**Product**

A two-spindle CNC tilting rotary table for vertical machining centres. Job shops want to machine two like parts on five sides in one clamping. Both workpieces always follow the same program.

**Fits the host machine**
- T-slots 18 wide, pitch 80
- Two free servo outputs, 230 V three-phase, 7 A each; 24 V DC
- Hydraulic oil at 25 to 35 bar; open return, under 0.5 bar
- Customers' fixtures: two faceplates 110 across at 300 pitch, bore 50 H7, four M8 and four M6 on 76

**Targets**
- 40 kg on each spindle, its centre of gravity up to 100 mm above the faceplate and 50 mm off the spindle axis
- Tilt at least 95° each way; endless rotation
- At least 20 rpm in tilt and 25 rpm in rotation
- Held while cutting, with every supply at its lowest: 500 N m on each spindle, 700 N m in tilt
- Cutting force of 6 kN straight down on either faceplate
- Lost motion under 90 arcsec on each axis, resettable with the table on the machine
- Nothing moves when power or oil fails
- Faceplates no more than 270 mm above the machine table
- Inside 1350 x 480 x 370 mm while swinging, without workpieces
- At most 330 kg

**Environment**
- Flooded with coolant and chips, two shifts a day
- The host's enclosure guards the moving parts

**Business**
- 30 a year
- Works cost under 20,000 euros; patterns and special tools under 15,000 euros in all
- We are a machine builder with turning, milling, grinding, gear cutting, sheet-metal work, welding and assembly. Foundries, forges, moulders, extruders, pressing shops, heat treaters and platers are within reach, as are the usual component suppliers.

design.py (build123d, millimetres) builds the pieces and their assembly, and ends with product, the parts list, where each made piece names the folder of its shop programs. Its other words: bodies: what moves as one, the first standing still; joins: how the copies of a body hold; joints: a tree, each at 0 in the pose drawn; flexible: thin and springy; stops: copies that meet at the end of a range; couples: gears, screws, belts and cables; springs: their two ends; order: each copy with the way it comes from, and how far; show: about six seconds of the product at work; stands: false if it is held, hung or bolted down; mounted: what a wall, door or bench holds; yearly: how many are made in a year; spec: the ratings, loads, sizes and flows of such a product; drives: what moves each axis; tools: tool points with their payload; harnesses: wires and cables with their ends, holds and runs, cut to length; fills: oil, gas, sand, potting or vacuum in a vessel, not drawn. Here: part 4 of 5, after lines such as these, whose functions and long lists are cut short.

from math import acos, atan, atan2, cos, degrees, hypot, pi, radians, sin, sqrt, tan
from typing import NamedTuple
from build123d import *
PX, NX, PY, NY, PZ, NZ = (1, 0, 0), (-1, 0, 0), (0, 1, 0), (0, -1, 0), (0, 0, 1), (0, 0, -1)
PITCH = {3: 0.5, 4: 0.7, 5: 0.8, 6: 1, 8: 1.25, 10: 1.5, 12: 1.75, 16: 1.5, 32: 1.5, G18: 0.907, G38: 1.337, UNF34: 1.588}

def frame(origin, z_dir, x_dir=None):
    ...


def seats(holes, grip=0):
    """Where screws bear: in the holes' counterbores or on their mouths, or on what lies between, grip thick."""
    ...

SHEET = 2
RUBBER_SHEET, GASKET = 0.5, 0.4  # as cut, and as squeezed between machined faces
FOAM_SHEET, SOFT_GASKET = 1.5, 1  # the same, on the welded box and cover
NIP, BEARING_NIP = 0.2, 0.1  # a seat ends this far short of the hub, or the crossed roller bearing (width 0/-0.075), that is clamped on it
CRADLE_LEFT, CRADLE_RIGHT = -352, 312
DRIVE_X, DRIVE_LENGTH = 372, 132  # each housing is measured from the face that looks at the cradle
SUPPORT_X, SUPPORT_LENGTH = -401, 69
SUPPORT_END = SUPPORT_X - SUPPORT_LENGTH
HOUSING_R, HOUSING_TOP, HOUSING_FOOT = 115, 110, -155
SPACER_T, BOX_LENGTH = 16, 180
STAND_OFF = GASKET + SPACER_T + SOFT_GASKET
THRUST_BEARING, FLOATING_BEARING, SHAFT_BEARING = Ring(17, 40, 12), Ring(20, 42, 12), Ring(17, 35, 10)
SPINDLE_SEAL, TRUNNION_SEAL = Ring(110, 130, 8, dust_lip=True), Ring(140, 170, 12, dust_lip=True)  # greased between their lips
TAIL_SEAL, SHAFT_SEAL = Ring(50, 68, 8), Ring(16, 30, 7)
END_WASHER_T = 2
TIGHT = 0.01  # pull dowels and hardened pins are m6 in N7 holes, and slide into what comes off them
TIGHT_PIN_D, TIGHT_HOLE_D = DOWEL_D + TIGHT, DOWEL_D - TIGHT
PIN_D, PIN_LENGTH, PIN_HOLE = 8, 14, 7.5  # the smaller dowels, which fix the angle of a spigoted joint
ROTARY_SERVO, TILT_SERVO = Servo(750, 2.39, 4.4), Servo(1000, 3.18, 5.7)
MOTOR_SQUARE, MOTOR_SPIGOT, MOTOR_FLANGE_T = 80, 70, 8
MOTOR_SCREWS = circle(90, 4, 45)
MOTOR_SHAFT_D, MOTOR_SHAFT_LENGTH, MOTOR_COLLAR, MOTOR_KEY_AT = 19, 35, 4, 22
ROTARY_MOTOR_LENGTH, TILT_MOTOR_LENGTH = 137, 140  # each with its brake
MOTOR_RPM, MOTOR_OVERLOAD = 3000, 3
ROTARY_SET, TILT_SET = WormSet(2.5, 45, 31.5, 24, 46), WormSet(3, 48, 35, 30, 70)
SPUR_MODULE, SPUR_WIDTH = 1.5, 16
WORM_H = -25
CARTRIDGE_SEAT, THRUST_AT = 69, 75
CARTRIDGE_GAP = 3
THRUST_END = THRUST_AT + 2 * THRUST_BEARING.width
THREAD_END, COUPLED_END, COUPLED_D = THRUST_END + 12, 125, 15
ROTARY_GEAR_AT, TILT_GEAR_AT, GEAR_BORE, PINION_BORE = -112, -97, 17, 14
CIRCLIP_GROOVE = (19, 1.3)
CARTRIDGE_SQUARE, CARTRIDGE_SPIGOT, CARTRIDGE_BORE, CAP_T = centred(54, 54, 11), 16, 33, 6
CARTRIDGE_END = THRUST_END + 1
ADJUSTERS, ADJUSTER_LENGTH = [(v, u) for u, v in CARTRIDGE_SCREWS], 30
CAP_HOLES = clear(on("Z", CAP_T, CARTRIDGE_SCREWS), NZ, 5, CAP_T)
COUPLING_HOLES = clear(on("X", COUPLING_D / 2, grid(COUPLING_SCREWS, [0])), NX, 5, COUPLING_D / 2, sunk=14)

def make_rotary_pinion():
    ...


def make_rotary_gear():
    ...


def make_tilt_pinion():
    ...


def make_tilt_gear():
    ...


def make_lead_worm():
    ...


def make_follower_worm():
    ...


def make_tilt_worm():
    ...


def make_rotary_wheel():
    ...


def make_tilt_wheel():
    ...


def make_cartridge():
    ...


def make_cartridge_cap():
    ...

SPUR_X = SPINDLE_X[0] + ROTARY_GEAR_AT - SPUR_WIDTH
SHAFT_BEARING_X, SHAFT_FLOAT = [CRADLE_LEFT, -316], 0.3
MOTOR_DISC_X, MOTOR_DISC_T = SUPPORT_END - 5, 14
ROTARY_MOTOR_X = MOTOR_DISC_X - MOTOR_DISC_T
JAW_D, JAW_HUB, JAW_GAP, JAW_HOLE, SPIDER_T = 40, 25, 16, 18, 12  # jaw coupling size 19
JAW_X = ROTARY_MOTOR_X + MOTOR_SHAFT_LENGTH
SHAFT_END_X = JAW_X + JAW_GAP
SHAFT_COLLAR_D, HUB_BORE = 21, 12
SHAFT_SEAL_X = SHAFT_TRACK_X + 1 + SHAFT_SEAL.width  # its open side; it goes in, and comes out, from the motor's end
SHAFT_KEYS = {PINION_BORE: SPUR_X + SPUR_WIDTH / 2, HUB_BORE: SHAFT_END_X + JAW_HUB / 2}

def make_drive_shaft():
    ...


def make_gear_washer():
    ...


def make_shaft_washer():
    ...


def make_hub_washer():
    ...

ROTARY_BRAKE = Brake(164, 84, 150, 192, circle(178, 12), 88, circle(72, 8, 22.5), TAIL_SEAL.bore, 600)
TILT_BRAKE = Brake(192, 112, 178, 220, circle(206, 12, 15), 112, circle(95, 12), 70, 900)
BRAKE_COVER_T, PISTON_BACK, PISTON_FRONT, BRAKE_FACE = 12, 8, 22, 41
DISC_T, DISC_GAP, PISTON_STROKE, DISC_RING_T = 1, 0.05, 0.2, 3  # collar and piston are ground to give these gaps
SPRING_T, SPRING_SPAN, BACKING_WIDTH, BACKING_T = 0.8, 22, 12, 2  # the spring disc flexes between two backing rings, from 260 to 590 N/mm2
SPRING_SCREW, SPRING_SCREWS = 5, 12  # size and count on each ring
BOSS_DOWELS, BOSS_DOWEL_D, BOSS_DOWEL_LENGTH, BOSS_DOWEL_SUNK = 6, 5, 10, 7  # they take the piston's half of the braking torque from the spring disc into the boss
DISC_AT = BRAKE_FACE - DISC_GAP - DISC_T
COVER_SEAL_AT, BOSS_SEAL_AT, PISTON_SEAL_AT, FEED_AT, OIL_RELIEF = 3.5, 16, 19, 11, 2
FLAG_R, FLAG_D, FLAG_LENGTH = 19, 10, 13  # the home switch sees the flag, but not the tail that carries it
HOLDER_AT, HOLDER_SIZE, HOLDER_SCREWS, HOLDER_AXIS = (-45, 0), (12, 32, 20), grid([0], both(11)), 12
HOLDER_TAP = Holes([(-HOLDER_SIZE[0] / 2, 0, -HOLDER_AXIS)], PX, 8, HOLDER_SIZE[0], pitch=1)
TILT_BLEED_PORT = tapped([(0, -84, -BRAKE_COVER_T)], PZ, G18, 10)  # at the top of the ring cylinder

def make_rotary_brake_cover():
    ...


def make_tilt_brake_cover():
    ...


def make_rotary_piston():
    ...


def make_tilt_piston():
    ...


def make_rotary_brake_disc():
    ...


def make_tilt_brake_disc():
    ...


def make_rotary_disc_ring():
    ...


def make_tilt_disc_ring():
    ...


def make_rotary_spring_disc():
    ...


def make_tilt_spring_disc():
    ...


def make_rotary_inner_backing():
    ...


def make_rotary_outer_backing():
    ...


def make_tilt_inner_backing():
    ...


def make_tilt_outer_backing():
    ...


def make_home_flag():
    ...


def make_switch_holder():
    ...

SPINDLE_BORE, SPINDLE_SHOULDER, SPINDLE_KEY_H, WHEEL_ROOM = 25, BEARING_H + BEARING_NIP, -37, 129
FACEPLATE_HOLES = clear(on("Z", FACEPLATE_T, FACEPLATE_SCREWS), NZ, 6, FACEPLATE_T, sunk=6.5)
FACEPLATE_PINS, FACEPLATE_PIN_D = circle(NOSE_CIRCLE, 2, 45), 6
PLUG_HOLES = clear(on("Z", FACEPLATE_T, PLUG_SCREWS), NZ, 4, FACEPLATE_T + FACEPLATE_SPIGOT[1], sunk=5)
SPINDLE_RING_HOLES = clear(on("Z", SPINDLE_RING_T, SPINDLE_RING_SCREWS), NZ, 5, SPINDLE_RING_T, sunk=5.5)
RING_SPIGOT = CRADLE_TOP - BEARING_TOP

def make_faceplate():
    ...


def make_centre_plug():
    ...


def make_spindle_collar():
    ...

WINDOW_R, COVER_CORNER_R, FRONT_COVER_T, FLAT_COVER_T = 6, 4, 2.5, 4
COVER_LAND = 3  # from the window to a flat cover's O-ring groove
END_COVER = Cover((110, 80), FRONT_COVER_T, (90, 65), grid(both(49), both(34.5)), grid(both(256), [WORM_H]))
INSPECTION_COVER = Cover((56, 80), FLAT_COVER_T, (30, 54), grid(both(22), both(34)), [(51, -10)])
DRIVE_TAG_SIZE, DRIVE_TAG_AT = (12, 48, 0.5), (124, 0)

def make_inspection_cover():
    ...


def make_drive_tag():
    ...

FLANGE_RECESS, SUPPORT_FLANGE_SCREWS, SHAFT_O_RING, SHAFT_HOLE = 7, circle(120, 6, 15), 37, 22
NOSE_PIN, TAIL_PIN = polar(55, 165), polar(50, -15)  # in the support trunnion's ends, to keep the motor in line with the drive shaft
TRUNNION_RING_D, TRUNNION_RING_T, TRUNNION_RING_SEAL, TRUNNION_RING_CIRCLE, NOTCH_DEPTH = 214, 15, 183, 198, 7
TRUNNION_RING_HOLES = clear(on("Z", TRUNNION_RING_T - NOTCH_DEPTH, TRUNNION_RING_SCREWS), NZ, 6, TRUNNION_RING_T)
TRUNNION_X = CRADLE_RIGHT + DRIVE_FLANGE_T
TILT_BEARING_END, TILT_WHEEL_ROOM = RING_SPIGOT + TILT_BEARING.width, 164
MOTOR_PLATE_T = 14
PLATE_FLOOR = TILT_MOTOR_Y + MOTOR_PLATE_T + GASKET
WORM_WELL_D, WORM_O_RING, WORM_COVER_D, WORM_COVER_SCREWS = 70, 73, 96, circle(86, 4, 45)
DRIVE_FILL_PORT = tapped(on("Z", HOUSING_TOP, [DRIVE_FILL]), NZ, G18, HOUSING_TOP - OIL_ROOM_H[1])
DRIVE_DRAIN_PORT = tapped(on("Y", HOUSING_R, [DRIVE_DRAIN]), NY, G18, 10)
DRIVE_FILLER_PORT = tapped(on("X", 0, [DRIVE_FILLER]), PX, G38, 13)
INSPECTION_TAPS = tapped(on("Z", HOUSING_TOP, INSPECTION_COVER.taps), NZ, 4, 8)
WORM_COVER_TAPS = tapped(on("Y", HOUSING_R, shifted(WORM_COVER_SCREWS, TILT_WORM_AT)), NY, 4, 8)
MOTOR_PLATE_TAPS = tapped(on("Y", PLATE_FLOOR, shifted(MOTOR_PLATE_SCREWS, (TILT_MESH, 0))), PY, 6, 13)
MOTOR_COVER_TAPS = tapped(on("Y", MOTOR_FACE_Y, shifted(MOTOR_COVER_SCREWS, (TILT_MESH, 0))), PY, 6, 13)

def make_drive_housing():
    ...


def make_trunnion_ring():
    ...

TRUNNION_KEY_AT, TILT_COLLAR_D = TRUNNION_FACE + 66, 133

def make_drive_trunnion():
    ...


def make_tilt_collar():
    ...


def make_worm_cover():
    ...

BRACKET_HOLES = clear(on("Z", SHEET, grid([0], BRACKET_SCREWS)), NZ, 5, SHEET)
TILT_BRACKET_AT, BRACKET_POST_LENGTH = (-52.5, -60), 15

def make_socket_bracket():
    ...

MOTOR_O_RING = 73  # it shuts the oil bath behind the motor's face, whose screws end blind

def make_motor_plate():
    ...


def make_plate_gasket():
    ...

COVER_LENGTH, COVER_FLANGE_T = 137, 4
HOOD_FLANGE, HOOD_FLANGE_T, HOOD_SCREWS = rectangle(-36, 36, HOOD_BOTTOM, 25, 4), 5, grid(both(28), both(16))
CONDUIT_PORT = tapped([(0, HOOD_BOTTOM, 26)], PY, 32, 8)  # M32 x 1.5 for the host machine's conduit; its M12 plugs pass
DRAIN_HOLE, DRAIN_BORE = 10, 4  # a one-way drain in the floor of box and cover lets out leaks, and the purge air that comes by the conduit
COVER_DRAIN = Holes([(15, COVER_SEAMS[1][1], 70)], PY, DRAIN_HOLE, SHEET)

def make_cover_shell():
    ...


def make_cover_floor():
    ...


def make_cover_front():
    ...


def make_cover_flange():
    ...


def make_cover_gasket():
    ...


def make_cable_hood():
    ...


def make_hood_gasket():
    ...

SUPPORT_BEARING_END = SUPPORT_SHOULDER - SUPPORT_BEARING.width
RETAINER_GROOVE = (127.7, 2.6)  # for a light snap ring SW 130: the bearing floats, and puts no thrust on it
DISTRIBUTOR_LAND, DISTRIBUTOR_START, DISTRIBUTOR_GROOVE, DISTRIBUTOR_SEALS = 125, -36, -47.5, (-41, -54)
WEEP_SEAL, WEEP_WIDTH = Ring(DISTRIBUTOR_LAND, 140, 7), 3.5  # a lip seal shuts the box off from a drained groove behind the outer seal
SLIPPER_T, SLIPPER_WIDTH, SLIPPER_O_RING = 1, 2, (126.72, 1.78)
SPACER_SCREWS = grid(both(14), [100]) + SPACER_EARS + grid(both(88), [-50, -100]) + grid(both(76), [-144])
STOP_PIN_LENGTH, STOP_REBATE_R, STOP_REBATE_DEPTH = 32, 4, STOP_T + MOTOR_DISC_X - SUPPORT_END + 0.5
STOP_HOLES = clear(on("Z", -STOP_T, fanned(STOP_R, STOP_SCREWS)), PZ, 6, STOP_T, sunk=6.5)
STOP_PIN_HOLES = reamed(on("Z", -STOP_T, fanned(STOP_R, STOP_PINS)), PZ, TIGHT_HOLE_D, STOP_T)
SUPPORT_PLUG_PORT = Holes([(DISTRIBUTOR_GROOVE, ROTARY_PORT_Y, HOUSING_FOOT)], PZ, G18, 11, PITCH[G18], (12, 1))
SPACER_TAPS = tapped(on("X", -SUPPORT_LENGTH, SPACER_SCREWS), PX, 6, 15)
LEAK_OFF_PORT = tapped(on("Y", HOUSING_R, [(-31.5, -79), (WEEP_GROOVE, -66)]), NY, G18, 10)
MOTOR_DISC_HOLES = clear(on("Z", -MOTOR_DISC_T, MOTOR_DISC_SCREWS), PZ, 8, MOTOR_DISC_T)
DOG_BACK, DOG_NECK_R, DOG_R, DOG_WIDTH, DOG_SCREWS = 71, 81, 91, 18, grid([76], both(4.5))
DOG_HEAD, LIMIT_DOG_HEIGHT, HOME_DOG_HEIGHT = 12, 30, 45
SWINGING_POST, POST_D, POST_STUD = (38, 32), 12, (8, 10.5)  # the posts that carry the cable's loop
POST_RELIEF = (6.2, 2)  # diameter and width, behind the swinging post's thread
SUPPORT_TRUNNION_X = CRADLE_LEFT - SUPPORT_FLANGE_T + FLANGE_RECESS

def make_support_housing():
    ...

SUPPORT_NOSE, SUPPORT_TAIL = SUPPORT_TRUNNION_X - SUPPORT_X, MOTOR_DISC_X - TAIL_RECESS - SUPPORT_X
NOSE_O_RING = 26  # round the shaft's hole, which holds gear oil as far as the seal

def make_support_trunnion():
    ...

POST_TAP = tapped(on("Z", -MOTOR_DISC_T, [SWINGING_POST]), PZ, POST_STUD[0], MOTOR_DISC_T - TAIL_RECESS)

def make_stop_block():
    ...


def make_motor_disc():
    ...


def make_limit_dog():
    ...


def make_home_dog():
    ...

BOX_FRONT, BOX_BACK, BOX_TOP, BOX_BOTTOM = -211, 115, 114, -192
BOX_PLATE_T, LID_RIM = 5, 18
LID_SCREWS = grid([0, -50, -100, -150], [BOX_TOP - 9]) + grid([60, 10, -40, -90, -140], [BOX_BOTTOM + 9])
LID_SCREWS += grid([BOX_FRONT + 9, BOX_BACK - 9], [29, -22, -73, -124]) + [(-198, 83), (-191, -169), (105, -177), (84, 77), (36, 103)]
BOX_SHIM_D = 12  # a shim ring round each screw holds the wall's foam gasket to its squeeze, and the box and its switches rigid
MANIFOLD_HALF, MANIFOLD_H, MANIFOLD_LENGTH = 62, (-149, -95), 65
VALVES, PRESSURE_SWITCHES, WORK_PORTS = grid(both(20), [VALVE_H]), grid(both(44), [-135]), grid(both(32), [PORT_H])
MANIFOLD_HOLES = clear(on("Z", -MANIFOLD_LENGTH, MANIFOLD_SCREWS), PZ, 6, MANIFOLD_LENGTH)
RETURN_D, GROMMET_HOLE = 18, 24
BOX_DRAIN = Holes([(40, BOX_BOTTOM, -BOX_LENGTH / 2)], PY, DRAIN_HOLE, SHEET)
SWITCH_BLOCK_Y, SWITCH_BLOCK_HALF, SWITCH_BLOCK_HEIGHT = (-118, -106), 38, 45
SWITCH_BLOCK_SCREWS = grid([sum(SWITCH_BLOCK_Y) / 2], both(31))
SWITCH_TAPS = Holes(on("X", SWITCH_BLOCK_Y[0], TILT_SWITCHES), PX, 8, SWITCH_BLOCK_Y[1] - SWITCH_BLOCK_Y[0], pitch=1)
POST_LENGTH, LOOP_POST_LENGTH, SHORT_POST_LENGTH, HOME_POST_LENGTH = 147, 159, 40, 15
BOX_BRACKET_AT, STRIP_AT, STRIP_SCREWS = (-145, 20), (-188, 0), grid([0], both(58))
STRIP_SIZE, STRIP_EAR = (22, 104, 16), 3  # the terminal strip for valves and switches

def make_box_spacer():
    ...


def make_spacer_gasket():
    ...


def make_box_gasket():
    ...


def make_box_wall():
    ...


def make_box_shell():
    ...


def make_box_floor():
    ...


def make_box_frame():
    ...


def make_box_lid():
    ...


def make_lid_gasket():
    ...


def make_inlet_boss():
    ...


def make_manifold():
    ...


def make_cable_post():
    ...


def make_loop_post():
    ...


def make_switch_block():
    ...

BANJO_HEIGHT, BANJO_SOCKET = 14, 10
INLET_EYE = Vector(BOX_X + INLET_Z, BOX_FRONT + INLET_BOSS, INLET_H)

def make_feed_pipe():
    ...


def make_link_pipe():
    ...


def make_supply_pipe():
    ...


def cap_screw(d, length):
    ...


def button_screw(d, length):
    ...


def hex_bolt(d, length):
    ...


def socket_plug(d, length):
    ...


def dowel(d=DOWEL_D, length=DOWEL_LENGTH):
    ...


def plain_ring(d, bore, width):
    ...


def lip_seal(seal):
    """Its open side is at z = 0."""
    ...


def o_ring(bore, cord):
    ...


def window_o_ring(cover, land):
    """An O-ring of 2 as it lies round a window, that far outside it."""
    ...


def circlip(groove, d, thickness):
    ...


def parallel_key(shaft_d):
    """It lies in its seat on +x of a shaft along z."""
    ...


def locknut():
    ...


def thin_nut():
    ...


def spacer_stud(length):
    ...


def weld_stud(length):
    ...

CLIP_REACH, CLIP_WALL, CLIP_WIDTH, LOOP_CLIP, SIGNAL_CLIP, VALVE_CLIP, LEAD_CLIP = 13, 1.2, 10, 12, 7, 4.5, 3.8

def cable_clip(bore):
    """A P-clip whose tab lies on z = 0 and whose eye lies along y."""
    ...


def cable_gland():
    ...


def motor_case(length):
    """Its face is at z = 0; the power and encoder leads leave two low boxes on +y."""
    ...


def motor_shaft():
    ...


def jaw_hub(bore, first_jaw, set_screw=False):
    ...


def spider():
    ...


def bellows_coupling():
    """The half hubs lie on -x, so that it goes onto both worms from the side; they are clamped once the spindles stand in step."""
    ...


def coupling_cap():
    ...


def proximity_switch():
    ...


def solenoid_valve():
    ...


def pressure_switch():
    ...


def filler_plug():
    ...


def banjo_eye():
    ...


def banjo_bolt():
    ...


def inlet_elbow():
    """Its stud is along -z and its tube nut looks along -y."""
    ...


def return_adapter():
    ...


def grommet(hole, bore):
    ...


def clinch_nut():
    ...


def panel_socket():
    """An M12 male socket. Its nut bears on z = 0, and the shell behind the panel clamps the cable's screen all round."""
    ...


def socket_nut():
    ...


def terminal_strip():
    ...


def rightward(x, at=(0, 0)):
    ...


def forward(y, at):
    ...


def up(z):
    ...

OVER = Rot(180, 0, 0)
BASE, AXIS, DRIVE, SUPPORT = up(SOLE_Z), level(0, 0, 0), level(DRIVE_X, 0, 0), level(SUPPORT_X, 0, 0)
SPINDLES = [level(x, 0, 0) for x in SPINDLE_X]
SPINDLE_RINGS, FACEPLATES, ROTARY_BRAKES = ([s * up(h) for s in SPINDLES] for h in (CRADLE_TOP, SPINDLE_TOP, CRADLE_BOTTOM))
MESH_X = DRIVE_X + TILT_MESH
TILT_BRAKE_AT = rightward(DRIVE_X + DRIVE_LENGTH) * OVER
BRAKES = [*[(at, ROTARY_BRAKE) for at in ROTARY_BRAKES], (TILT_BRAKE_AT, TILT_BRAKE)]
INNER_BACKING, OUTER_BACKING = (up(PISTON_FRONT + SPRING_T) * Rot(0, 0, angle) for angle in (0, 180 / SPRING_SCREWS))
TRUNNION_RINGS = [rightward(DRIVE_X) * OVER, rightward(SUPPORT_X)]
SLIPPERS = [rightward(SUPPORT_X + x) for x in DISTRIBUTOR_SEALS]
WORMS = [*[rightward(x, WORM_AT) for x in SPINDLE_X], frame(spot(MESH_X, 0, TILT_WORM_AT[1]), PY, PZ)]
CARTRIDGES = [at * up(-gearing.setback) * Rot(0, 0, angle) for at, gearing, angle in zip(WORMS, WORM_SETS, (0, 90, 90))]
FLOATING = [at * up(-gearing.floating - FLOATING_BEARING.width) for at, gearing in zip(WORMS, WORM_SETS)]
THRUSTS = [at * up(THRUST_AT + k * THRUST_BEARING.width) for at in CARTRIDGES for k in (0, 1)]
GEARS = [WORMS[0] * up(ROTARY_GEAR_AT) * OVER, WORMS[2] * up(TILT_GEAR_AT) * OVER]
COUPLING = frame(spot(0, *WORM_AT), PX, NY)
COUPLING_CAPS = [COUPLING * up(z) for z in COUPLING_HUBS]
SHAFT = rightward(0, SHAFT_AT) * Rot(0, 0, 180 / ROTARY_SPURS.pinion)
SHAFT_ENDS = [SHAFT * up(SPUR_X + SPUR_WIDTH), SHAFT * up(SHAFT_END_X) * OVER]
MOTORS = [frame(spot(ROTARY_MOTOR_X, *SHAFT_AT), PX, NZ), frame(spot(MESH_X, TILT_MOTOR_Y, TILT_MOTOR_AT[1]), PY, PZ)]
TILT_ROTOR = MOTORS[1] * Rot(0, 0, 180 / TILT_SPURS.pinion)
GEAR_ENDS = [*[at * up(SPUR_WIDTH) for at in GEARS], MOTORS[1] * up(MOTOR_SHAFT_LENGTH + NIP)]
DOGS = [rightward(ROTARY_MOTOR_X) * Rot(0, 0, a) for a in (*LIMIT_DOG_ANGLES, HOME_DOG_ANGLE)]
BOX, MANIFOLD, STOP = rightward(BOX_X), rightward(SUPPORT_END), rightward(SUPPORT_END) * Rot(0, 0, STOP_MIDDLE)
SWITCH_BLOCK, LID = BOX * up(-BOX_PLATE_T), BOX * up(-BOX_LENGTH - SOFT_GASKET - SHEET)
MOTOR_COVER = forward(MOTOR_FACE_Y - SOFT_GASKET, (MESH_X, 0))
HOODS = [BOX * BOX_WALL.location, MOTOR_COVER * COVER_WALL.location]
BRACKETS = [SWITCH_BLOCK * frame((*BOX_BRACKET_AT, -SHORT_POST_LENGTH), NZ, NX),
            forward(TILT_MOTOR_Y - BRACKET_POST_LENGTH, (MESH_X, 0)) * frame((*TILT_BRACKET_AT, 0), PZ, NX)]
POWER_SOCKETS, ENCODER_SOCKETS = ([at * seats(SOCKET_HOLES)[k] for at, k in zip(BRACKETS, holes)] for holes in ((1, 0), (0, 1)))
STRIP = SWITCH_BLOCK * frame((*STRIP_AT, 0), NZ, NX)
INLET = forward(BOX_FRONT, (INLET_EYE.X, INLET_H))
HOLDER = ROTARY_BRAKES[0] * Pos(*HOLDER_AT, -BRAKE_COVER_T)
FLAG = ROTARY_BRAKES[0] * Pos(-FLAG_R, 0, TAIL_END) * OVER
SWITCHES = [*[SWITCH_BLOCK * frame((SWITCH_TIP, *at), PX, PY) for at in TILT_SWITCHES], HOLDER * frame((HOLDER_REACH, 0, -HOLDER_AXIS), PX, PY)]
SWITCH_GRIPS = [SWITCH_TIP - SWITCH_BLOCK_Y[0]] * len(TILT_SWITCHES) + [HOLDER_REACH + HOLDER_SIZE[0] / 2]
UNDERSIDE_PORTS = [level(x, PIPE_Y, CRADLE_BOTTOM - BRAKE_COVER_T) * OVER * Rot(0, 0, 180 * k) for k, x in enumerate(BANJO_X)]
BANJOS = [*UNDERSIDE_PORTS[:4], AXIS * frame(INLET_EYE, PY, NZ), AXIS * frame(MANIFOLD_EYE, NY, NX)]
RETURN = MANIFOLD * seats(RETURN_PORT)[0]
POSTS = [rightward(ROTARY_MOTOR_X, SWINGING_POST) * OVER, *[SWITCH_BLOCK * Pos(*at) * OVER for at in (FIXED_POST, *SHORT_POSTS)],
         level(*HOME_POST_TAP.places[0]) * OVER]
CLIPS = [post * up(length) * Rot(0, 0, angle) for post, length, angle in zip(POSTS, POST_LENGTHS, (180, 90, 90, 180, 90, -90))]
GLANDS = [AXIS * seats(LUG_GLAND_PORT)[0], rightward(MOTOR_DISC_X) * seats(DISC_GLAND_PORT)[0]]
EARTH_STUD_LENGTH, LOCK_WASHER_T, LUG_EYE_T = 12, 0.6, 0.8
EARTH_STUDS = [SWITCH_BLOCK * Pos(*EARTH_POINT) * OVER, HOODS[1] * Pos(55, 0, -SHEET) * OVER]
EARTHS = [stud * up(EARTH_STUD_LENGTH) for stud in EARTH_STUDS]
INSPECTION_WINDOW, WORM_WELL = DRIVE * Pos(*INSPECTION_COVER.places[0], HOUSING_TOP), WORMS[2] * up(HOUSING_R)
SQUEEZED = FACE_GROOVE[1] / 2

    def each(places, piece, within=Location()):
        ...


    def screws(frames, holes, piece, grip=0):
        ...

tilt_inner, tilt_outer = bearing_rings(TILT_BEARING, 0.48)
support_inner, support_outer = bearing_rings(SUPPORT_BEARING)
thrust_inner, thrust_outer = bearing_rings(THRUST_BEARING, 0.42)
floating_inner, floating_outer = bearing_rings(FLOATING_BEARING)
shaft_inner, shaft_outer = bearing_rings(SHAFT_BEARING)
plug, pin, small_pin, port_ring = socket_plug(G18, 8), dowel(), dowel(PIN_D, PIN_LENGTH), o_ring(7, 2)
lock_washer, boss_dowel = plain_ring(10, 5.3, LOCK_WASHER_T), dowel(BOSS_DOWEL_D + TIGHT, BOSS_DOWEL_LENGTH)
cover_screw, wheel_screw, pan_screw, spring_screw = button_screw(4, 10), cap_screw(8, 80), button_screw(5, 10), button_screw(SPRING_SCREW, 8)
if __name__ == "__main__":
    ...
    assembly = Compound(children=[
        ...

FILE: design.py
        *screws(SPINDLE_RINGS, SPINDLE_RING_HOLES, cap_screw(5, 14)),  # Spindle ring screw
        *each(FACEPLATES, make_faceplate()),  # Faceplate
        *screws(FACEPLATES, FACEPLATE_HOLES, cap_screw(6, 16)),  # Faceplate screw
        *each([at * Pos(*p, -PIN_LENGTH / 2) for at in FACEPLATES for p in FACEPLATE_PINS], dowel(FACEPLATE_PIN_D + TIGHT, PIN_LENGTH)),  # Faceplate dowel
        *each(FACEPLATES, make_centre_plug()),  # Centre plug
        *screws(FACEPLATES, PLUG_HOLES, cap_screw(4, 16)),  # Centre plug screw
        *each(SPINDLES, make_spindle_collar(), up(WORM_H + ROTARY_SET.width / 2)),  # Spindle collar
        *each(SPINDLES, parallel_key(ROTARY_BRAKE.shaft_d), up(SPINDLE_KEY_H)),  # Spindle key
        *each(SPINDLES, make_rotary_wheel(), up(WORM_H)),  # Rotary wheel

        *each(ROTARY_BRAKES, make_rotary_brake_disc(), up(DISC_AT)),  # Rotary brake disc
        *each(ROTARY_BRAKES, make_rotary_disc_ring(), up(DISC_AT - DISC_RING_T)),  # Rotary disc ring
        *each(ROTARY_BRAKES, make_rotary_piston(), up(PISTON_BACK)),  # Rotary piston
        *each(ROTARY_BRAKES, make_rotary_spring_disc(), up(PISTON_FRONT)),  # Rotary spring disc
        *each(ROTARY_BRAKES, make_rotary_inner_backing(), INNER_BACKING),  # Rotary inner backing
        *each(ROTARY_BRAKES, make_rotary_outer_backing(), OUTER_BACKING),  # Rotary outer backing
        *each(ROTARY_BRAKES, make_rotary_brake_cover()),  # Rotary brake cover
        *screws(ROTARY_BRAKES, ROTARY_BRAKE.cover_holes, cap_screw(6, 16)),  # Rotary brake screw
        *each([at * up(z) for at in ROTARY_BRAKES for z in (COVER_SEAL_AT, PISTON_SEAL_AT)], o_ring(ROTARY_BRAKE.bore - 5, 3)),  # Rotary bore O-ring
        *each(ROTARY_BRAKES, o_ring(ROTARY_BRAKE.boss - 5, 3), up(BOSS_SEAL_AT)),  # Rotary boss O-ring
        *each(ROTARY_BRAKES, lip_seal(TAIL_SEAL), up(TAIL_SEAL.width - BRAKE_COVER_T) * OVER),  # Tail seal
        TILT_BRAKE_AT * up(DISC_AT) * make_tilt_brake_disc(),  # Tilt brake disc-1
        TILT_BRAKE_AT * up(DISC_AT - DISC_RING_T) * make_tilt_disc_ring(),  # Tilt disc ring-1
        TILT_BRAKE_AT * up(PISTON_BACK) * make_tilt_piston(),  # Tilt piston-1
        TILT_BRAKE_AT * up(PISTON_FRONT) * make_tilt_spring_disc(),  # Tilt spring disc-1
        TILT_BRAKE_AT * INNER_BACKING * make_tilt_inner_backing(),  # Tilt inner backing-1
        TILT_BRAKE_AT * OUTER_BACKING * make_tilt_outer_backing(),  # Tilt outer backing-1
        TILT_BRAKE_AT * make_tilt_brake_cover(),  # Tilt brake cover-1
        *screws([TILT_BRAKE_AT], TILT_BRAKE.cover_holes, cap_screw(6, 16)),  # Tilt brake screw
        *each([TILT_BRAKE_AT * up(z) for z in (COVER_SEAL_AT, PISTON_SEAL_AT)], o_ring(TILT_BRAKE.bore - 5, 3)),  # Tilt bore O-ring
        TILT_BRAKE_AT * up(BOSS_SEAL_AT) * o_ring(TILT_BRAKE.boss - 5, 3),  # Tilt boss O-ring-1
        *[at * seat * wheel_screw for at, brake in BRAKES for seat in seats(brake.hub_holes(DISC_AT - DISC_RING_T, DISC_AT))],  # Wheel screw
        *[at * Pos(*p, PISTON_FRONT + SPRING_T + BACKING_T) * spring_screw for at, brake in BRAKES for p in brake.boss_screws],  # Boss screw
        *[at * Pos(*p, PISTON_FRONT - BOSS_DOWEL_SUNK) * boss_dowel for at, brake in BRAKES for p in brake.boss_dowels],  # Boss dowel
        *[at * Pos(*p, PISTON_FRONT + SPRING_T + BACKING_T) * spring_screw for at, brake in BRAKES for p in brake.piston_screws],  # Piston screw

        WORMS[0] * make_lead_worm(),  # Lead worm-1
        WORMS[1] * make_follower_worm(),  # Follower worm-1
        WORMS[2] * make_tilt_worm(),  # Tilt worm-1
        *each(CARTRIDGES, make_cartridge(), up(CARTRIDGE_SEAT + CARTRIDGE_GAP)),  # Cartridge
        *each([at * Pos(*p, CARTRIDGE_SEAT + ADJUSTER_LENGTH) for at in CARTRIDGES for p in ADJUSTERS], socket_plug(6, ADJUSTER_LENGTH)),  # Adjusting screw
        *each(THRUSTS, thrust_inner),  # Thrust bearing inner
        *each(THRUSTS, thrust_outer),  # Thrust bearing outer
        *each(CARTRIDGES, locknut(), up(THRUST_END)),  # Locknut
        *each(CARTRIDGES, make_cartridge_cap(), up(CARTRIDGE_END)),  # Cartridge cap
        *screws([at * up(CARTRIDGE_END) for at in CARTRIDGES], CAP_HOLES, cap_screw(5, 50)),  # Cartridge screw
        *each(FLOATING, floating_inner),  # Floating bearing inner
        *each(FLOATING, floating_outer),  # Floating bearing outer
        *each(FLOATING, circlip(CIRCLIP_GROOVE[0], 24, 1.2), OVER),  # Worm circlip
        COUPLING * bellows_coupling(),  # Coupling body-1
        *each(COUPLING_CAPS, coupling_cap()),  # Coupling cap
        *screws(COUPLING_CAPS, COUPLING_HOLES, cap_screw(5, 16)),  # Coupling screw
        GEARS[0] * make_rotary_gear(),  # Rotary gear-1
        GEARS[1] * make_tilt_gear(),  # Tilt gear-1
        *each(GEARS, parallel_key(GEAR_BORE), up(SPUR_WIDTH / 2)),  # Gear key
        *each(GEAR_ENDS, make_gear_washer()),  # Gear washer
        *each(GEAR_ENDS, button_screw(6, 12), up(END_WASHER_T)),  # Gear screw

        SHAFT * up(SHAFT_END_X) * make_drive_shaft(),  # Drive shaft-1
        SHAFT * up(SPUR_X) * make_rotary_pinion(),  # Rotary pinion-1
        SHAFT * up(SHAFT_KEYS[PINION_BORE]) * parallel_key(PINION_BORE),  # Shaft key-1
        SHAFT * up(SHAFT_KEYS[HUB_BORE]) * parallel_key(HUB_BORE),  # Hub key-1
        SHAFT_ENDS[0] * make_shaft_washer(),  # Shaft washer-1
        SHAFT_ENDS[1] * make_hub_washer(),  # Hub washer-1
        SHAFT_ENDS[0] * up(END_WASHER_T) * hex_bolt(5, 12),  # Shaft screw-1
        SHAFT_ENDS[1] * up(END_WASHER_T) * cap_screw(4, 10),  # Hub screw-1
        *each([SHAFT * up(x) for x in SHAFT_BEARING_X], shaft_inner),  # Shaft bearing inner
        *each([SHAFT * up(x) for x in SHAFT_BEARING_X], shaft_outer),  # Shaft bearing outer
        SHAFT * up(SHAFT_SEAL_X) * OVER * lip_seal(SHAFT_SEAL),  # Shaft seal-1
        SHAFT * up(SUPPORT_TRUNNION_X - SQUEEZED) * o_ring(NOSE_O_RING, 2),  # Nose O-ring-1
        SHAFT * up(CRADLE_LEFT - SQUEEZED) * o_ring(SHAFT_O_RING, 2),  # Shaft O-ring-1
        SHAFT * up(SHAFT_END_X) * OVER * jaw_hub(HUB_BORE, 60),  # Shaft hub-1
        SHAFT * up(JAW_X + (JAW_GAP - SPIDER_T) / 2) * spider(),  # Spider-1
        SHAFT * up(JAW_X) * jaw_hub(MOTOR_SHAFT_D, 0, set_screw=True),  # Motor hub-1
        SHAFT * frame((JAW_D / 2, 0, JAW_X - JAW_HUB / 2), PX) * socket_plug(5, 8),  # Hub set screw-1
        MOTORS[0] * motor_case(ROTARY_MOTOR_LENGTH),  # Rotary motor case-1
        SHAFT * up(ROTARY_MOTOR_X) * motor_shaft(),  # Rotary motor shaft-1
        MOTORS[1] * motor_case(TILT_MOTOR_LENGTH),  # Tilt motor case-1
        MOTORS[1] * up(SQUEEZED) * o_ring(MOTOR_O_RING, 2),  # Motor O-ring-1
        TILT_ROTOR * motor_shaft(),  # Tilt motor shaft-1
        TILT_ROTOR * up(MOTOR_SHAFT_LENGTH + NIP - SPUR_WIDTH) * make_tilt_pinion(),  # Tilt pinion-1
        *each([at * Pos(*p, -MOTOR_FLANGE_T) for at in MOTORS for p in MOTOR_SCREWS], cap_screw(6, 16), OVER),  # Motor screw

        DRIVE * make_drive_housing(),  # Drive housing-1
        rightward(TRUNNION_X) * make_drive_trunnion(),  # Drive trunnion-1
        rightward(DRIVE_X + RING_SPIGOT) * tilt_inner,  # Tilt bearing inner-1
        rightward(DRIVE_X + RING_SPIGOT) * tilt_outer,  # Tilt bearing outer-1
        rightward(DRIVE_X + TILT_BEARING_END) * make_tilt_collar(),  # Tilt collar-1
        rightward(TRUNNION_X + TRUNNION_KEY_AT) * parallel_key(TILT_BRAKE.shaft_d),  # Trunnion key-1
        rightward(MESH_X) * OVER * make_tilt_wheel(),  # Tilt wheel-1
        *each(TRUNNION_RINGS, make_trunnion_ring()),  # Trunnion ring
        *each(TRUNNION_RINGS, lip_seal(TRUNNION_SEAL)),  # Trunnion seal

        *each(TRUNNION_RINGS, o_ring(TRUNNION_RING_SEAL, 2), up(SQUEEZED)),  # Trunnion ring O-ring
        *screws(TRUNNION_RINGS, TRUNNION_RING_HOLES, cap_screw(6, 20)),  # Trunnion ring screw
        INSPECTION_WINDOW * make_inspection_cover(),  # Inspection cover-1
        INSPECTION_WINDOW * up(SQUEEZED) * window_o_ring(INSPECTION_COVER, COVER_LAND),  # Inspection cover O-ring-1
        *screws([DRIVE], INSPECTION_TAPS, cover_screw, FLAT_COVER_T),  # Inspection cover screw
        DRIVE * Pos(*DRIVE_TAG_AT, HOUSING_TOP) * make_drive_tag(),  # Drive tag-1
        WORM_WELL * make_worm_cover(),  # Worm cover-1
        WORM_WELL * up(SQUEEZED) * o_ring(WORM_O_RING, 2),  # Worm cover O-ring-1
        *screws([DRIVE], WORM_COVER_TAPS, cover_screw, FLAT_COVER_T),  # Worm cover screw
        DRIVE * seats(DRIVE_FILL_PORT)[0] * plug,  # Drive fill plug-1
        DRIVE * seats(DRIVE_FILLER_PORT)[0] * filler_plug(),  # Filler plug-1
        DRIVE * seats(DRIVE_DRAIN_PORT)[0] * plug,  # Drive drain plug-1
        forward(PLATE_FLOOR, (MESH_X, 0)) * make_plate_gasket(),  # Plate gasket-1
        forward(PLATE_FLOOR - GASKET, (MESH_X, 0)) * make_motor_plate(),  # Motor plate-1
        *screws([DRIVE], MOTOR_PLATE_TAPS, cap_screw(6, 25), GASKET + MOTOR_PLATE_T),  # Motor plate screw
        MOTOR_COVER * up(-SOFT_GASKET) * make_cover_gasket(),  # Cover gasket-1
        MOTOR_COVER * make_cover_flange(),  # Cover flange-1
        MOTOR_COVER * make_cover_shell(),  # Cover shell-1
        MOTOR_COVER * make_cover_floor(),  # Cover floor-1
        MOTOR_COVER * up(COVER_LENGTH - SHEET) * make_cover_front(),  # Cover front-1
        *screws([DRIVE], MOTOR_COVER_TAPS, cap_screw(6, 16), SOFT_GASKET + COVER_FLANGE_T),  # Motor cover screw

        SUPPORT * make_support_housing(),  # Support housing-1
        rightward(SUPPORT_X) * make_support_trunnion(),  # Support trunnion-1
        rightward(SUPPORT_X + SUPPORT_BEARING_END) * support_inner,  # Support bearing inner-1
        rightward(SUPPORT_X + SUPPORT_BEARING_END) * support_outer,  # Support bearing outer-1
        rightward(SUPPORT_X + SUPPORT_BEARING_END) * OVER * circlip(RETAINER_GROOVE[0], 136, 2.5),  # Trunnion circlip-1
        *each(SLIPPERS, o_ring(*SLIPPER_O_RING)),  # Distributor O-ring
        *each(SLIPPERS, plain_ring(DISTRIBUTOR_LAND + 2 * SLIPPER_T, DISTRIBUTOR_LAND, SLIPPER_WIDTH), up(-SLIPPER_WIDTH / 2)),  # Distributor seal
        rightward(SUPPORT_END + WEEP_SEAL.width) * OVER * lip_seal(WEEP_SEAL),  # Weep seal-1
        SUPPORT * seats(SUPPORT_PLUG_PORT)[0] * plug,  # Support plug-1
        *screws([SUPPORT], LEAK_OFF_PORT, plug),  # Leak-off plug
        *each([rightward(SUPPORT_TRUNNION_X, NOSE_PIN), rightward(SUPPORT_X + SUPPORT_TAIL, TAIL_PIN)], small_pin, up(-PIN_LENGTH / 2)),  # Trunnion dowel
        STOP * make_stop_block(),  # Stop block-1
        *screws([STOP], STOP_HOLES, cap_screw(6, 20)),  # Stop screw
        *each([STOP * Pos(*at) for at in STOP_PIN_HOLES.places], dowel(TIGHT_PIN_D, STOP_PIN_LENGTH)),  # Stop pin
        rightward(MOTOR_DISC_X) * make_motor_disc(),  # Motor disc-1
        *screws([rightward(MOTOR_DISC_X)], MOTOR_DISC_HOLES, cap_screw(8, 25)),  # Motor disc screw
        *each(DOGS[:2], make_limit_dog()),  # Limit dog
        DOGS[2] * make_home_dog(),  # Home dog-1
        *each([at * Pos(*p, -LIMIT_DOG_HEIGHT) for at in DOGS[:2] for p in DOG_SCREWS], cap_screw(4, 35), OVER),  # Limit dog screw
        *each([DOGS[2] * Pos(*p, -HOME_DOG_HEIGHT) for p in DOG_SCREWS], cap_screw(4, 50), OVER),  # Home dog screw
        SWITCH_BLOCK * make_switch_block(),  # Switch block-1
        *each([SWITCH_BLOCK * Pos(*p, -SWITCH_BLOCK_HEIGHT) for p in SWITCH_BLOCK_SCREWS], cap_screw(5, 50), OVER),  # Switch block screw
        HOLDER * make_switch_holder(),  # Switch holder-1
        *each([HOLDER * Pos(*p, -HOLDER_SIZE[2]) for p in HOLDER_SCREWS], cap_screw(4, 25), OVER),  # Switch holder screw
        *each(SWITCHES[:3], proximity_switch()),  # Proximity switch
        SWITCHES[3] * proximity_switch(),  # Home switch-1
        *each([at * up(-grip) for at, grip in zip(SWITCHES, SWITCH_GRIPS)], thin_nut(), OVER),  # Switch nut
        FLAG * make_home_flag(),  # Home flag-1
        FLAG * up(FLAG_LENGTH) * cap_screw(5, 20),  # Flag screw-1

        BOX * up(SOFT_GASKET) * make_box_spacer(),  # Box spacer-1
        BOX * up(SOFT_GASKET + SPACER_T) * make_spacer_gasket(),  # Spacer gasket-1
        BOX * make_box_gasket(),  # Box gasket-1
        *each([BOX * Pos(*p) for p in SPACER_SCREWS], plain_ring(BOX_SHIM_D, 6.1, SOFT_GASKET)),  # Box shim
        BOX * make_box_wall(),  # Box wall-1
        BOX * make_box_shell(),  # Box shell-1
        BOX * make_box_floor(),  # Box floor-1
        BOX * up(-BOX_LENGTH) * make_box_frame(),  # Box frame-1
        *screws([SUPPORT], SPACER_TAPS, cap_screw(6, 35), STAND_OFF + BOX_PLATE_T),  # Box screw
        LID * up(SHEET) * make_lid_gasket(),  # Lid gasket-1
        LID * make_box_lid(),  # Box lid-1
        *each([LID * Pos(*p) for p in LID_SCREWS], button_screw(5, 8), OVER),  # Lid screw
        *each(HOODS, make_hood_gasket()),  # Hood gasket
        *each(HOODS, make_cable_hood(), up(GASKET)),  # Cable hood
        *each([at * Pos(*p, -SHEET) for at in HOODS for p in HOOD_SCREWS], clinch_nut(), OVER),  # Hood nut
        *each([at * Pos(*p, GASKET + HOOD_FLANGE_T) for at in HOODS for p in HOOD_SCREWS], lock_washer),  # Hood lock washer
        *each([at * Pos(*p, GASKET + HOOD_FLANGE_T + LOCK_WASHER_T) for at in HOODS for p in HOOD_SCREWS], cap_screw(5, 12)),  # Hood screw
        *each([BOX * seats(BOX_DRAIN)[0], MOTOR_COVER * seats(COVER_DRAIN)[0]], grommet(DRAIN_HOLE, DRAIN_BORE)),  # Drain grommet
        *each(BRACKETS, make_socket_bracket()),  # Socket bracket
        *screws(BRACKETS[:1], BRACKET_HOLES, weld_stud(SHORT_POST_LENGTH), -SHEET - SHORT_POST_LENGTH),  # Bracket stud
        *screws(BRACKETS[1:], BRACKET_HOLES, spacer_stud(BRACKET_POST_LENGTH), -SHEET - BRACKET_POST_LENGTH),  # Bracket post
        *screws(BRACKETS, BRACKET_HOLES, pan_screw),  # Bracket screw
        *each(POWER_SOCKETS, panel_socket()),  # Power socket
        *each(ENCODER_SOCKETS, panel_socket()),  # Encoder socket
        *each(POWER_SOCKETS + ENCODER_SOCKETS, socket_nut()),  # Socket nut
        STRIP * terminal_strip(),  # Terminal strip-1
        *each([STRIP * Pos(*p, STRIP_EAR) for p in STRIP_SCREWS], button_screw(5, 8)),  # Strip screw
        POSTS[0] * make_cable_post(),  # Cable post-1
        POSTS[1] * make_loop_post(),  # Loop post-1
        *each(POSTS[2:5], weld_stud(SHORT_POST_LENGTH)),  # Short post
        POSTS[5] * spacer_stud(HOME_POST_LENGTH),  # Home post-1
        *each(CLIPS[:2], cable_clip(LOOP_CLIP)),  # Loop clip
        *each(CLIPS[2:4], cable_clip(SIGNAL_CLIP)),  # Signal clip
        CLIPS[4] * cable_clip(VALVE_CLIP),  # Valve clip-1
        CLIPS[5] * cable_clip(LEAD_CLIP),  # Lead clip-1
        *each(CLIPS, pan_screw, up(2 * CLIP_WALL)),  # Clip screw
        *each(GLANDS, cable_gland()),  # Cable gland
        *each(EARTH_STUDS, weld_stud(EARTH_STUD_LENGTH)),  # Earth stud
        *each(EARTHS, lock_washer),  # Earth lock washer
        *each(EARTHS, button_screw(5, 8), up(LOCK_WASHER_T + LUG_EYE_T)),  # Earth screw

        INLET * OVER * make_inlet_boss(),  # Inlet boss-1
        INLET * inlet_elbow(),  # Inlet elbow-1
        MANIFOLD * make_manifold(),  # Manifold-1
        *each([MANIFOLD * Pos(*p, -SQUEEZED) for p in WORK_PORTS], o_ring(40, 2)),  # Manifold O-ring
        *screws([MANIFOLD], MANIFOLD_HOLES, cap_screw(6, 75)),  # Manifold screw
        *each([MANIFOLD * Pos(*p, -MANIFOLD_LENGTH) for p in VALVES], solenoid_valve(), OVER),  # Solenoid valve
        *each([MANIFOLD * Pos(*p, -MANIFOLD_LENGTH) for p in PRESSURE_SWITCHES], pressure_switch(), OVER),  # Pressure switch
        RETURN * return_adapter(),  # Return adapter-1
        RETURN * up(BOX_BACK - MANIFOLD_HALF) * grommet(GROMMET_HOLE, RETURN_D),  # Return grommet-1
        AXIS * Pos(INLET_EYE) * Pos(0, BANJO_HEIGHT / 2) * make_supply_pipe(),  # Supply pipe-1
        BANJOS[0] * up(BANJO_HEIGHT / 2) * make_feed_pipe(),  # Feed pipe-1
        BANJOS[2] * up(BANJO_HEIGHT / 2) * make_link_pipe(),  # Link pipe-1
        *each(BANJOS, banjo_eye()),  # Banjo eye
        *each(BANJOS, banjo_bolt(), up(BANJO_HEIGHT)),  # Banjo bolt
        *each([UNDERSIDE_PORTS[-1], TILT_BRAKE_AT * seats(TILT_BLEED_PORT)[0]], plug),  # Bleed plug
    ])


# ---------------------------------------------------------------- Product

PAINT, BLACK, BRIGHT, ALLOY = "#b4b8b7 paint", "blackened steel", "steel", "aluminium"
MADE = [
    ("cast iron GJL-300", PAINT, ["Base", "Cradle", "Drive housing", "Support housing"]),
    ("ductile iron GJS-600", PAINT, ["Drive flange", "Support flange"]),
    ("alloy steel 42CrMo4", BRIGHT, ["Spindle", "Drive trunnion", "Support trunnion"]),
    ("nitriding steel 31CrMoV9", BRIGHT, ["Lead worm", "Follower worm", "Tilt worm"]),
    ("case-hardening steel 16MnCr5", BRIGHT, ["Rotary pinion", "Rotary gear", "Tilt pinion", "Tilt gear"]),
    ("bronze CuAl10", "bronze", ["Rotary wheel", "Tilt wheel"]),  # centrifugally cast CuAl10Fe5Ni5
    ("steel C45", BRIGHT, ["Faceplate", "Centre plug", "Spindle collar", "Tilt collar", "Rotary piston", "Tilt piston", "Rotary disc ring", "Tilt disc ring",
                           "Cartridge", "Cartridge cap", "Drive shaft", "Gear washer", "Shaft washer", "Hub washer"]),
    ("steel C45", BRIGHT, ["Rotary inner backing", "Rotary outer backing", "Tilt inner backing", "Tilt outer backing"]),
    ("steel C45", PAINT, ["Spindle ring", "Trunnion ring", "Tilt brake cover"]),
    ("steel C45", BLACK, ["Rotary brake cover", "Motor disc", "Motor plate", "Base key", "Limit dog", "Home dog", "Home flag", "Cable post", "Stop block"]),
    ("spring steel", BRIGHT, ["Rotary brake disc", "Tilt brake disc", "Rotary spring disc", "Tilt spring disc"]),
    ("steel DC01", PAINT, ["Pan", "Box shell", "Box floor", "Box lid", "Cover shell", "Cover floor", "Cover front"]),
    ("steel DC01", "zinc steel", ["Socket bracket"]),
    ("mild steel S235", "#24292d paint", ["End cover", "Middle cover"]),
    ("mild steel S235", PAINT, ["Box wall", "Box frame", "Inlet boss", "Loop post", "Cover flange", "Pocket cover", "Worm cover"]),
    ("mild steel S235", "#8b979e paint", ["Top cover", "Inspection cover"]),
    ("mild steel S235", BRIGHT, ["Supply pipe", "Feed pipe", "Link pipe"]),
    ("aluminium 6061-T6", ALLOY, ["Box spacer", "Manifold", "Cable hood", "Switch block", "Switch holder"]),
    ("aluminium 5052-H32", "#7f9bb8 paint", ["Nameplate"]),
    ("aluminium 5052-H32", ALLOY, ["Oil tag", "Drive tag"]),
    ("rubber NBR", "black rubber", ["Plate gasket", "Spacer gasket", "Hood gasket"]),
    ("foam", "black rubber", ["Cover gasket", "Lid gasket", "Box gasket"]),  # closed-cell nitrile
]
# Cap screws are class 12.9. Screws on turning pieces are set with threadlocker, and those through the box's and cover's walls with sealant
SCREWS = {  # standard and count
    "Base key screw": ("ISO4762 M6x16", 2), "Foot screw": ("ISO4762 M12x45", 8), "Drive flange screw": ("ISO4762 M8x35", 16),
    "Support flange screw": ("ISO4762 M8x30", 6), "Cradle end screw": ("ISO4762 M10x35", 6), "Lug screw": ("ISO4762 M8x30", 6),
    "Pan screw": ("ISO7380 M5x10", 18), "Front cover screw": ("ISO7380 M4x10", 12), "Top cover screw": ("ISO7380 M4x10", 8),
    "Nameplate screw": ("ISO7380 M3x6", 4), "Spindle ring screw": ("ISO4762 M5x14", 40), "Faceplate screw": ("ISO4762 M6x16", 16),
    "Centre plug screw": ("ISO4762 M4x16", 8), "Rotary brake screw": ("ISO4762 M6x16", 24), "Tilt brake screw": ("ISO4762 M6x16", 12),
    "Wheel screw": ("ISO4762 M8x80", 28), "Boss screw": ("ISO7380 M5x8", 36), "Piston screw": ("ISO7380 M5x8", 36),
    "Cartridge screw": ("ISO4762 M5x50", 12), "Adjusting screw": ("ISO4026 M6x30", 12), "Coupling screw": ("ISO4762 M5x16", 4), "Gear screw": ("ISO7380 M6x12", 3),
    "Shaft screw": ("ISO4017 M5x12", 1),  # a ring spanner reaches it through the end window
    "Hub screw": ("ISO4762 M4x10", 1), "Hub set screw": ("ISO4026 M5x8", 1), "Motor screw": ("ISO4762 M6x16", 8),
    "Trunnion ring screw": ("ISO4762 M6x20", 40), "Inspection cover screw": ("ISO7380 M4x10", 4), "Worm cover screw": ("ISO7380 M4x10", 4),
    "Motor plate screw": ("ISO4762 M6x25", 6), "Motor cover screw": ("ISO4762 M6x16", 4), "Motor disc screw": ("ISO4762 M8x25", 4),
    "Limit dog screw": ("ISO4762 M4x35", 4), "Home dog screw": ("ISO4762 M4x50", 2), "Switch block screw": ("ISO4762 M5x50", 2),
    "Switch holder screw": ("ISO4762 M4x25", 2), "Box screw": ("ISO4762 M6x35", 12), "Lid screw": ("ISO7380 M5x8", 22),
    "Hood screw": ("ISO4762 M5x12", 8), "Manifold screw": ("ISO4762 M6x75", 4), "Earth screw": ("ISO7380 M5x8", 2), "Flag screw": ("ISO4762 M5x20", 1),
    "Clip screw": ("ISO7380 M5x10", 6), "Bracket screw": ("ISO7380 M5x10", 4), "Strip screw": ("ISO7380 M5x8", 2), "Stop screw": ("ISO4762 M6x20", 3),
}
LISTED_TAPS = {"Switch block": SWITCH_TAPS, "Switch holder": HOLDER_TAP, "Cable hood": CONDUIT_PORT, "Motor disc": POST_TAP}
O_RINGS = {
    "Gallery O-ring": "7x2", "Feed O-ring": "7x2", "Spindle ring O-ring": "146x2", "Trunnion ring O-ring": "183x2", "Shaft O-ring": "37x2", "Nose O-ring": "26x2",
    "Manifold O-ring": "40x2", "Motor O-ring": "73x2", "Worm cover O-ring": "73x2", "Distributor O-ring": "126.72x1.78",
    "Rotary bore O-ring": "159x3", "Rotary boss O-ring": "79x3", "Tilt bore O-ring": "187x3", "Tilt boss O-ring": "107x3",
}
WINDOW_O_RINGS = {"End cover O-ring": 95, "Middle cover O-ring": 138, "Top cover O-ring": 90, "Pocket cover O-ring": 46, "Inspection cover O-ring": 56}
SEALS = {"Spindle seal": SPINDLE_SEAL, "Tail seal": TAIL_SEAL, "Trunnion seal": TRUNNION_SEAL, "Shaft seal": SHAFT_SEAL, "Weep seal": WEEP_SEAL}
PARALLEL_KEYS = {"Gear key": (GEAR_BORE, 3), "Shaft key": (PINION_BORE, 3), "Hub key": (HUB_BORE, 2), "Spindle key": (ROTARY_BRAKE.shaft_d, 36),
                 "Trunnion key": (TILT_BRAKE.shaft_d, 77)}  # shaft and grams
PLUGS = ["Gallery plug", "Cradle drain plug", "Drive drain plug", "Support plug", "Bleed plug"]  # tapered to DIN 906 and set with sealant, drawn parallel
BREATHERS = ["Cradle fill plug", "Drive fill plug"]
SERVO = "AC servo motor 80 frame 230 V {0.watts} W {0.torque} N m {1} rpm with absolute encoder, thermal protector and oil seal, 24 V holding brake {0.torque} N m"
ROTARY_MOTOR, TILT_MOTOR = (SERVO.format(servo, MOTOR_RPM) for servo in (ROTARY_SERVO, TILT_SERVO))


def copies(name, last=None, first=1):
    return [f"{name}-{k}" for k in range(first, (last or SCREWS[name][1]) + 1)]


def lot(name, k, n):
    """The k-th set of n copies."""
    return copies(name, k * n, (k - 1) * n + 1)


def one(k, *names):
    return [f"{name}-{k}" for name in names]


def every(n, *names):
    return [copy for name in names for copy in copies(name, n)]


def thread(male, d, start, end, pitch=None):
    start, end = ([0, 0, z] if isinstance(z, (int, float)) else z for z in (start, end))
    return {"male": male, "d": d, "pitch": pitch or PITCH[d], "from": start, "to": end}


def threads_of(taps):
    return [thread(False, taps.d, at, list(Vector(at) + Vector(taps.along) * taps.depth), taps.pitch) for at in taps.places]


def made(name, material, finish):
    piece = {"folder": name.lower().replace(" ", "_"), "material": material, "finish": finish}
    if "spring" in name:
        piece["flexible"] = True
    if name == "Cable post":
        piece["threads"] = [thread(True, POST_STUD[0], -POST_RELIEF[1], -POST_STUD[1])]
    if taps := LISTED_TAPS.get(name):
        piece["threads"] = threads_of(taps)
    return piece


def unit(name, grams, finish=BRIGHT, material="steel", threads=()):
    return {"bought": name, "grams": grams, "finish": finish, "material": material, **({"threads": list(threads)} if threads else {})}


def bearing_pair(piece, name, grams):
    return {f"{piece} inner": unit(name, 0.4 * grams), f"{piece} outer": unit(name, 0.6 * grams)}


def put(what, way=None, travel=None, **how):
    return {"put": [what] if isinstance(what, str) else what, **({"from": way, "travel": travel} if way else {}), **how}


def built(name, steps, way=None, travel=None, **how):
    """A group that is built aside, and its way in."""
    return [{"group": name, "steps": steps}, put(f"@{name}", way, travel, **how)]


def rings(bearing, k):
    return one(k, f"{bearing} bearing inner", f"{bearing} bearing outer")


def by_window(what, shift):
    """In through a front window of the cradle, then along its shaft."""
    return put(what, path=[[shift, 0, 0], [0, -130, 0]])


def by_lid(what, shift, rise=0):
    """In through the open end of the box, then across it."""
    return put(what, path=[[0, shift, 0], [-190, 0, rise]])


def by_cover(what):
    """In through the open end of the motor cover, then across to its right wall."""
    return put(what, path=[[-25, 0, 0], [0, 150, 0]])


def screwed_in(copy, gearing, place, way, travel):
    """A worm goes along its bore thin end first, and is screwed into its wheel."""
    threaded = 7 * gearing.lead
    return put(copy, path=[list(Vector(way) * length) for length in (threaded, travel - threaded)], lead=gearing.lead, at=list(place.position))


def cartridge_parts(k):
    """Each with the distance from the mesh to its middle or one of its faces."""
    return [(f"Cartridge-{k}", (CARTRIDGE_SEAT - CARTRIDGE_SPIGOT + CARTRIDGE_END) / 2), (lot("Adjusting screw", k, 4), CARTRIDGE_SEAT + ADJUSTER_LENGTH / 2),
            (rings("Thrust", 2 * k - 1), THRUST_AT), (rings("Thrust", 2 * k), THRUST_END), (f"Locknut-{k}", THRUST_END),
            (f"Cartridge cap-{k}", CARTRIDGE_END), (lot("Cartridge screw", k, 4), THRUST_AT + THRUST_BEARING.width)]


def follower_cartridge_steps():
    """Each part passes between the worm's end and the far side of the right window, the cap with its screws in it."""
    gap = (THREAD_END + CARTRIDGE_SEAT + END_COVER.opening[0]) / 2 - 0.2
    cap = {"group": "follower cap", "steps": [put("Cartridge cap-2"), put(lot("Cartridge screw", 2, 4), PX, 60)]}
    return [*[by_window(what, gap - middle) for what, middle in cartridge_parts(2)[:-2]], cap, by_window("@follower cap", 45)]


def brake_steps(kind, k, n, inward):
    """Disc and cylinder of the k-th brake of its kind, the n-th in all."""
    outward, first = [-v for v in inward], 8 * (n - 1) + 1
    cylinder = [put(f"{kind} brake cover-{k}"), put(lot("Boss dowel", n, BOSS_DOWELS), inward, 20),
                put(f"{kind} bore O-ring-{2 * k - 1}", inward, 30), put(f"{kind} boss O-ring-{k}", inward, 20),
                put(f"{kind} piston-{k}", inward, 30), put(f"{kind} bore O-ring-{2 * k}", inward, 40), put(f"{kind} spring disc-{k}", inward, 30),
                put(one(k, f"{kind} inner backing", f"{kind} outer backing"), inward, 30),
                put(lot("Boss screw", n, SPRING_SCREWS) + lot("Piston screw", n, SPRING_SCREWS), inward, 30)]
    if kind == "Rotary":
        cylinder.append(put(f"Tail seal-{k}", outward, 20))
    return [put(f"{kind} wheel-{k}", outward, 120), put(f"{kind} brake disc-{k}", outward, 90), put(f"{kind} disc ring-{k}", outward, 90),
            put(copies("Wheel screw", first + (7 if kind == "Rotary" else 11), first), outward, 160),
            *built(f"brake cylinder {n}", cylinder, outward, 90), put(lot(f"{kind} brake screw", k, 12), outward, 60)]


def spindle_steps(k):
    spindle = [put(f"Spindle-{k}"), put(rings("Spindle", k), NZ, 140), put(f"Spindle collar-{k}", NZ, 130), put(f"Spindle key-{k}", PX, 50)]
    return [*built(f"spindle {k}", spindle, PZ, 200),
            *built(f"spindle ring {k}", [put(f"Spindle ring-{k}"), put(f"Spindle seal-{k}", NZ, 20), put(f"Spindle ring O-ring-{k}", NZ, 10)], PZ, 70),
            put(lot("Spindle ring screw", k, 20), PZ, 70), *brake_steps("Rotary", k, k, PZ)]
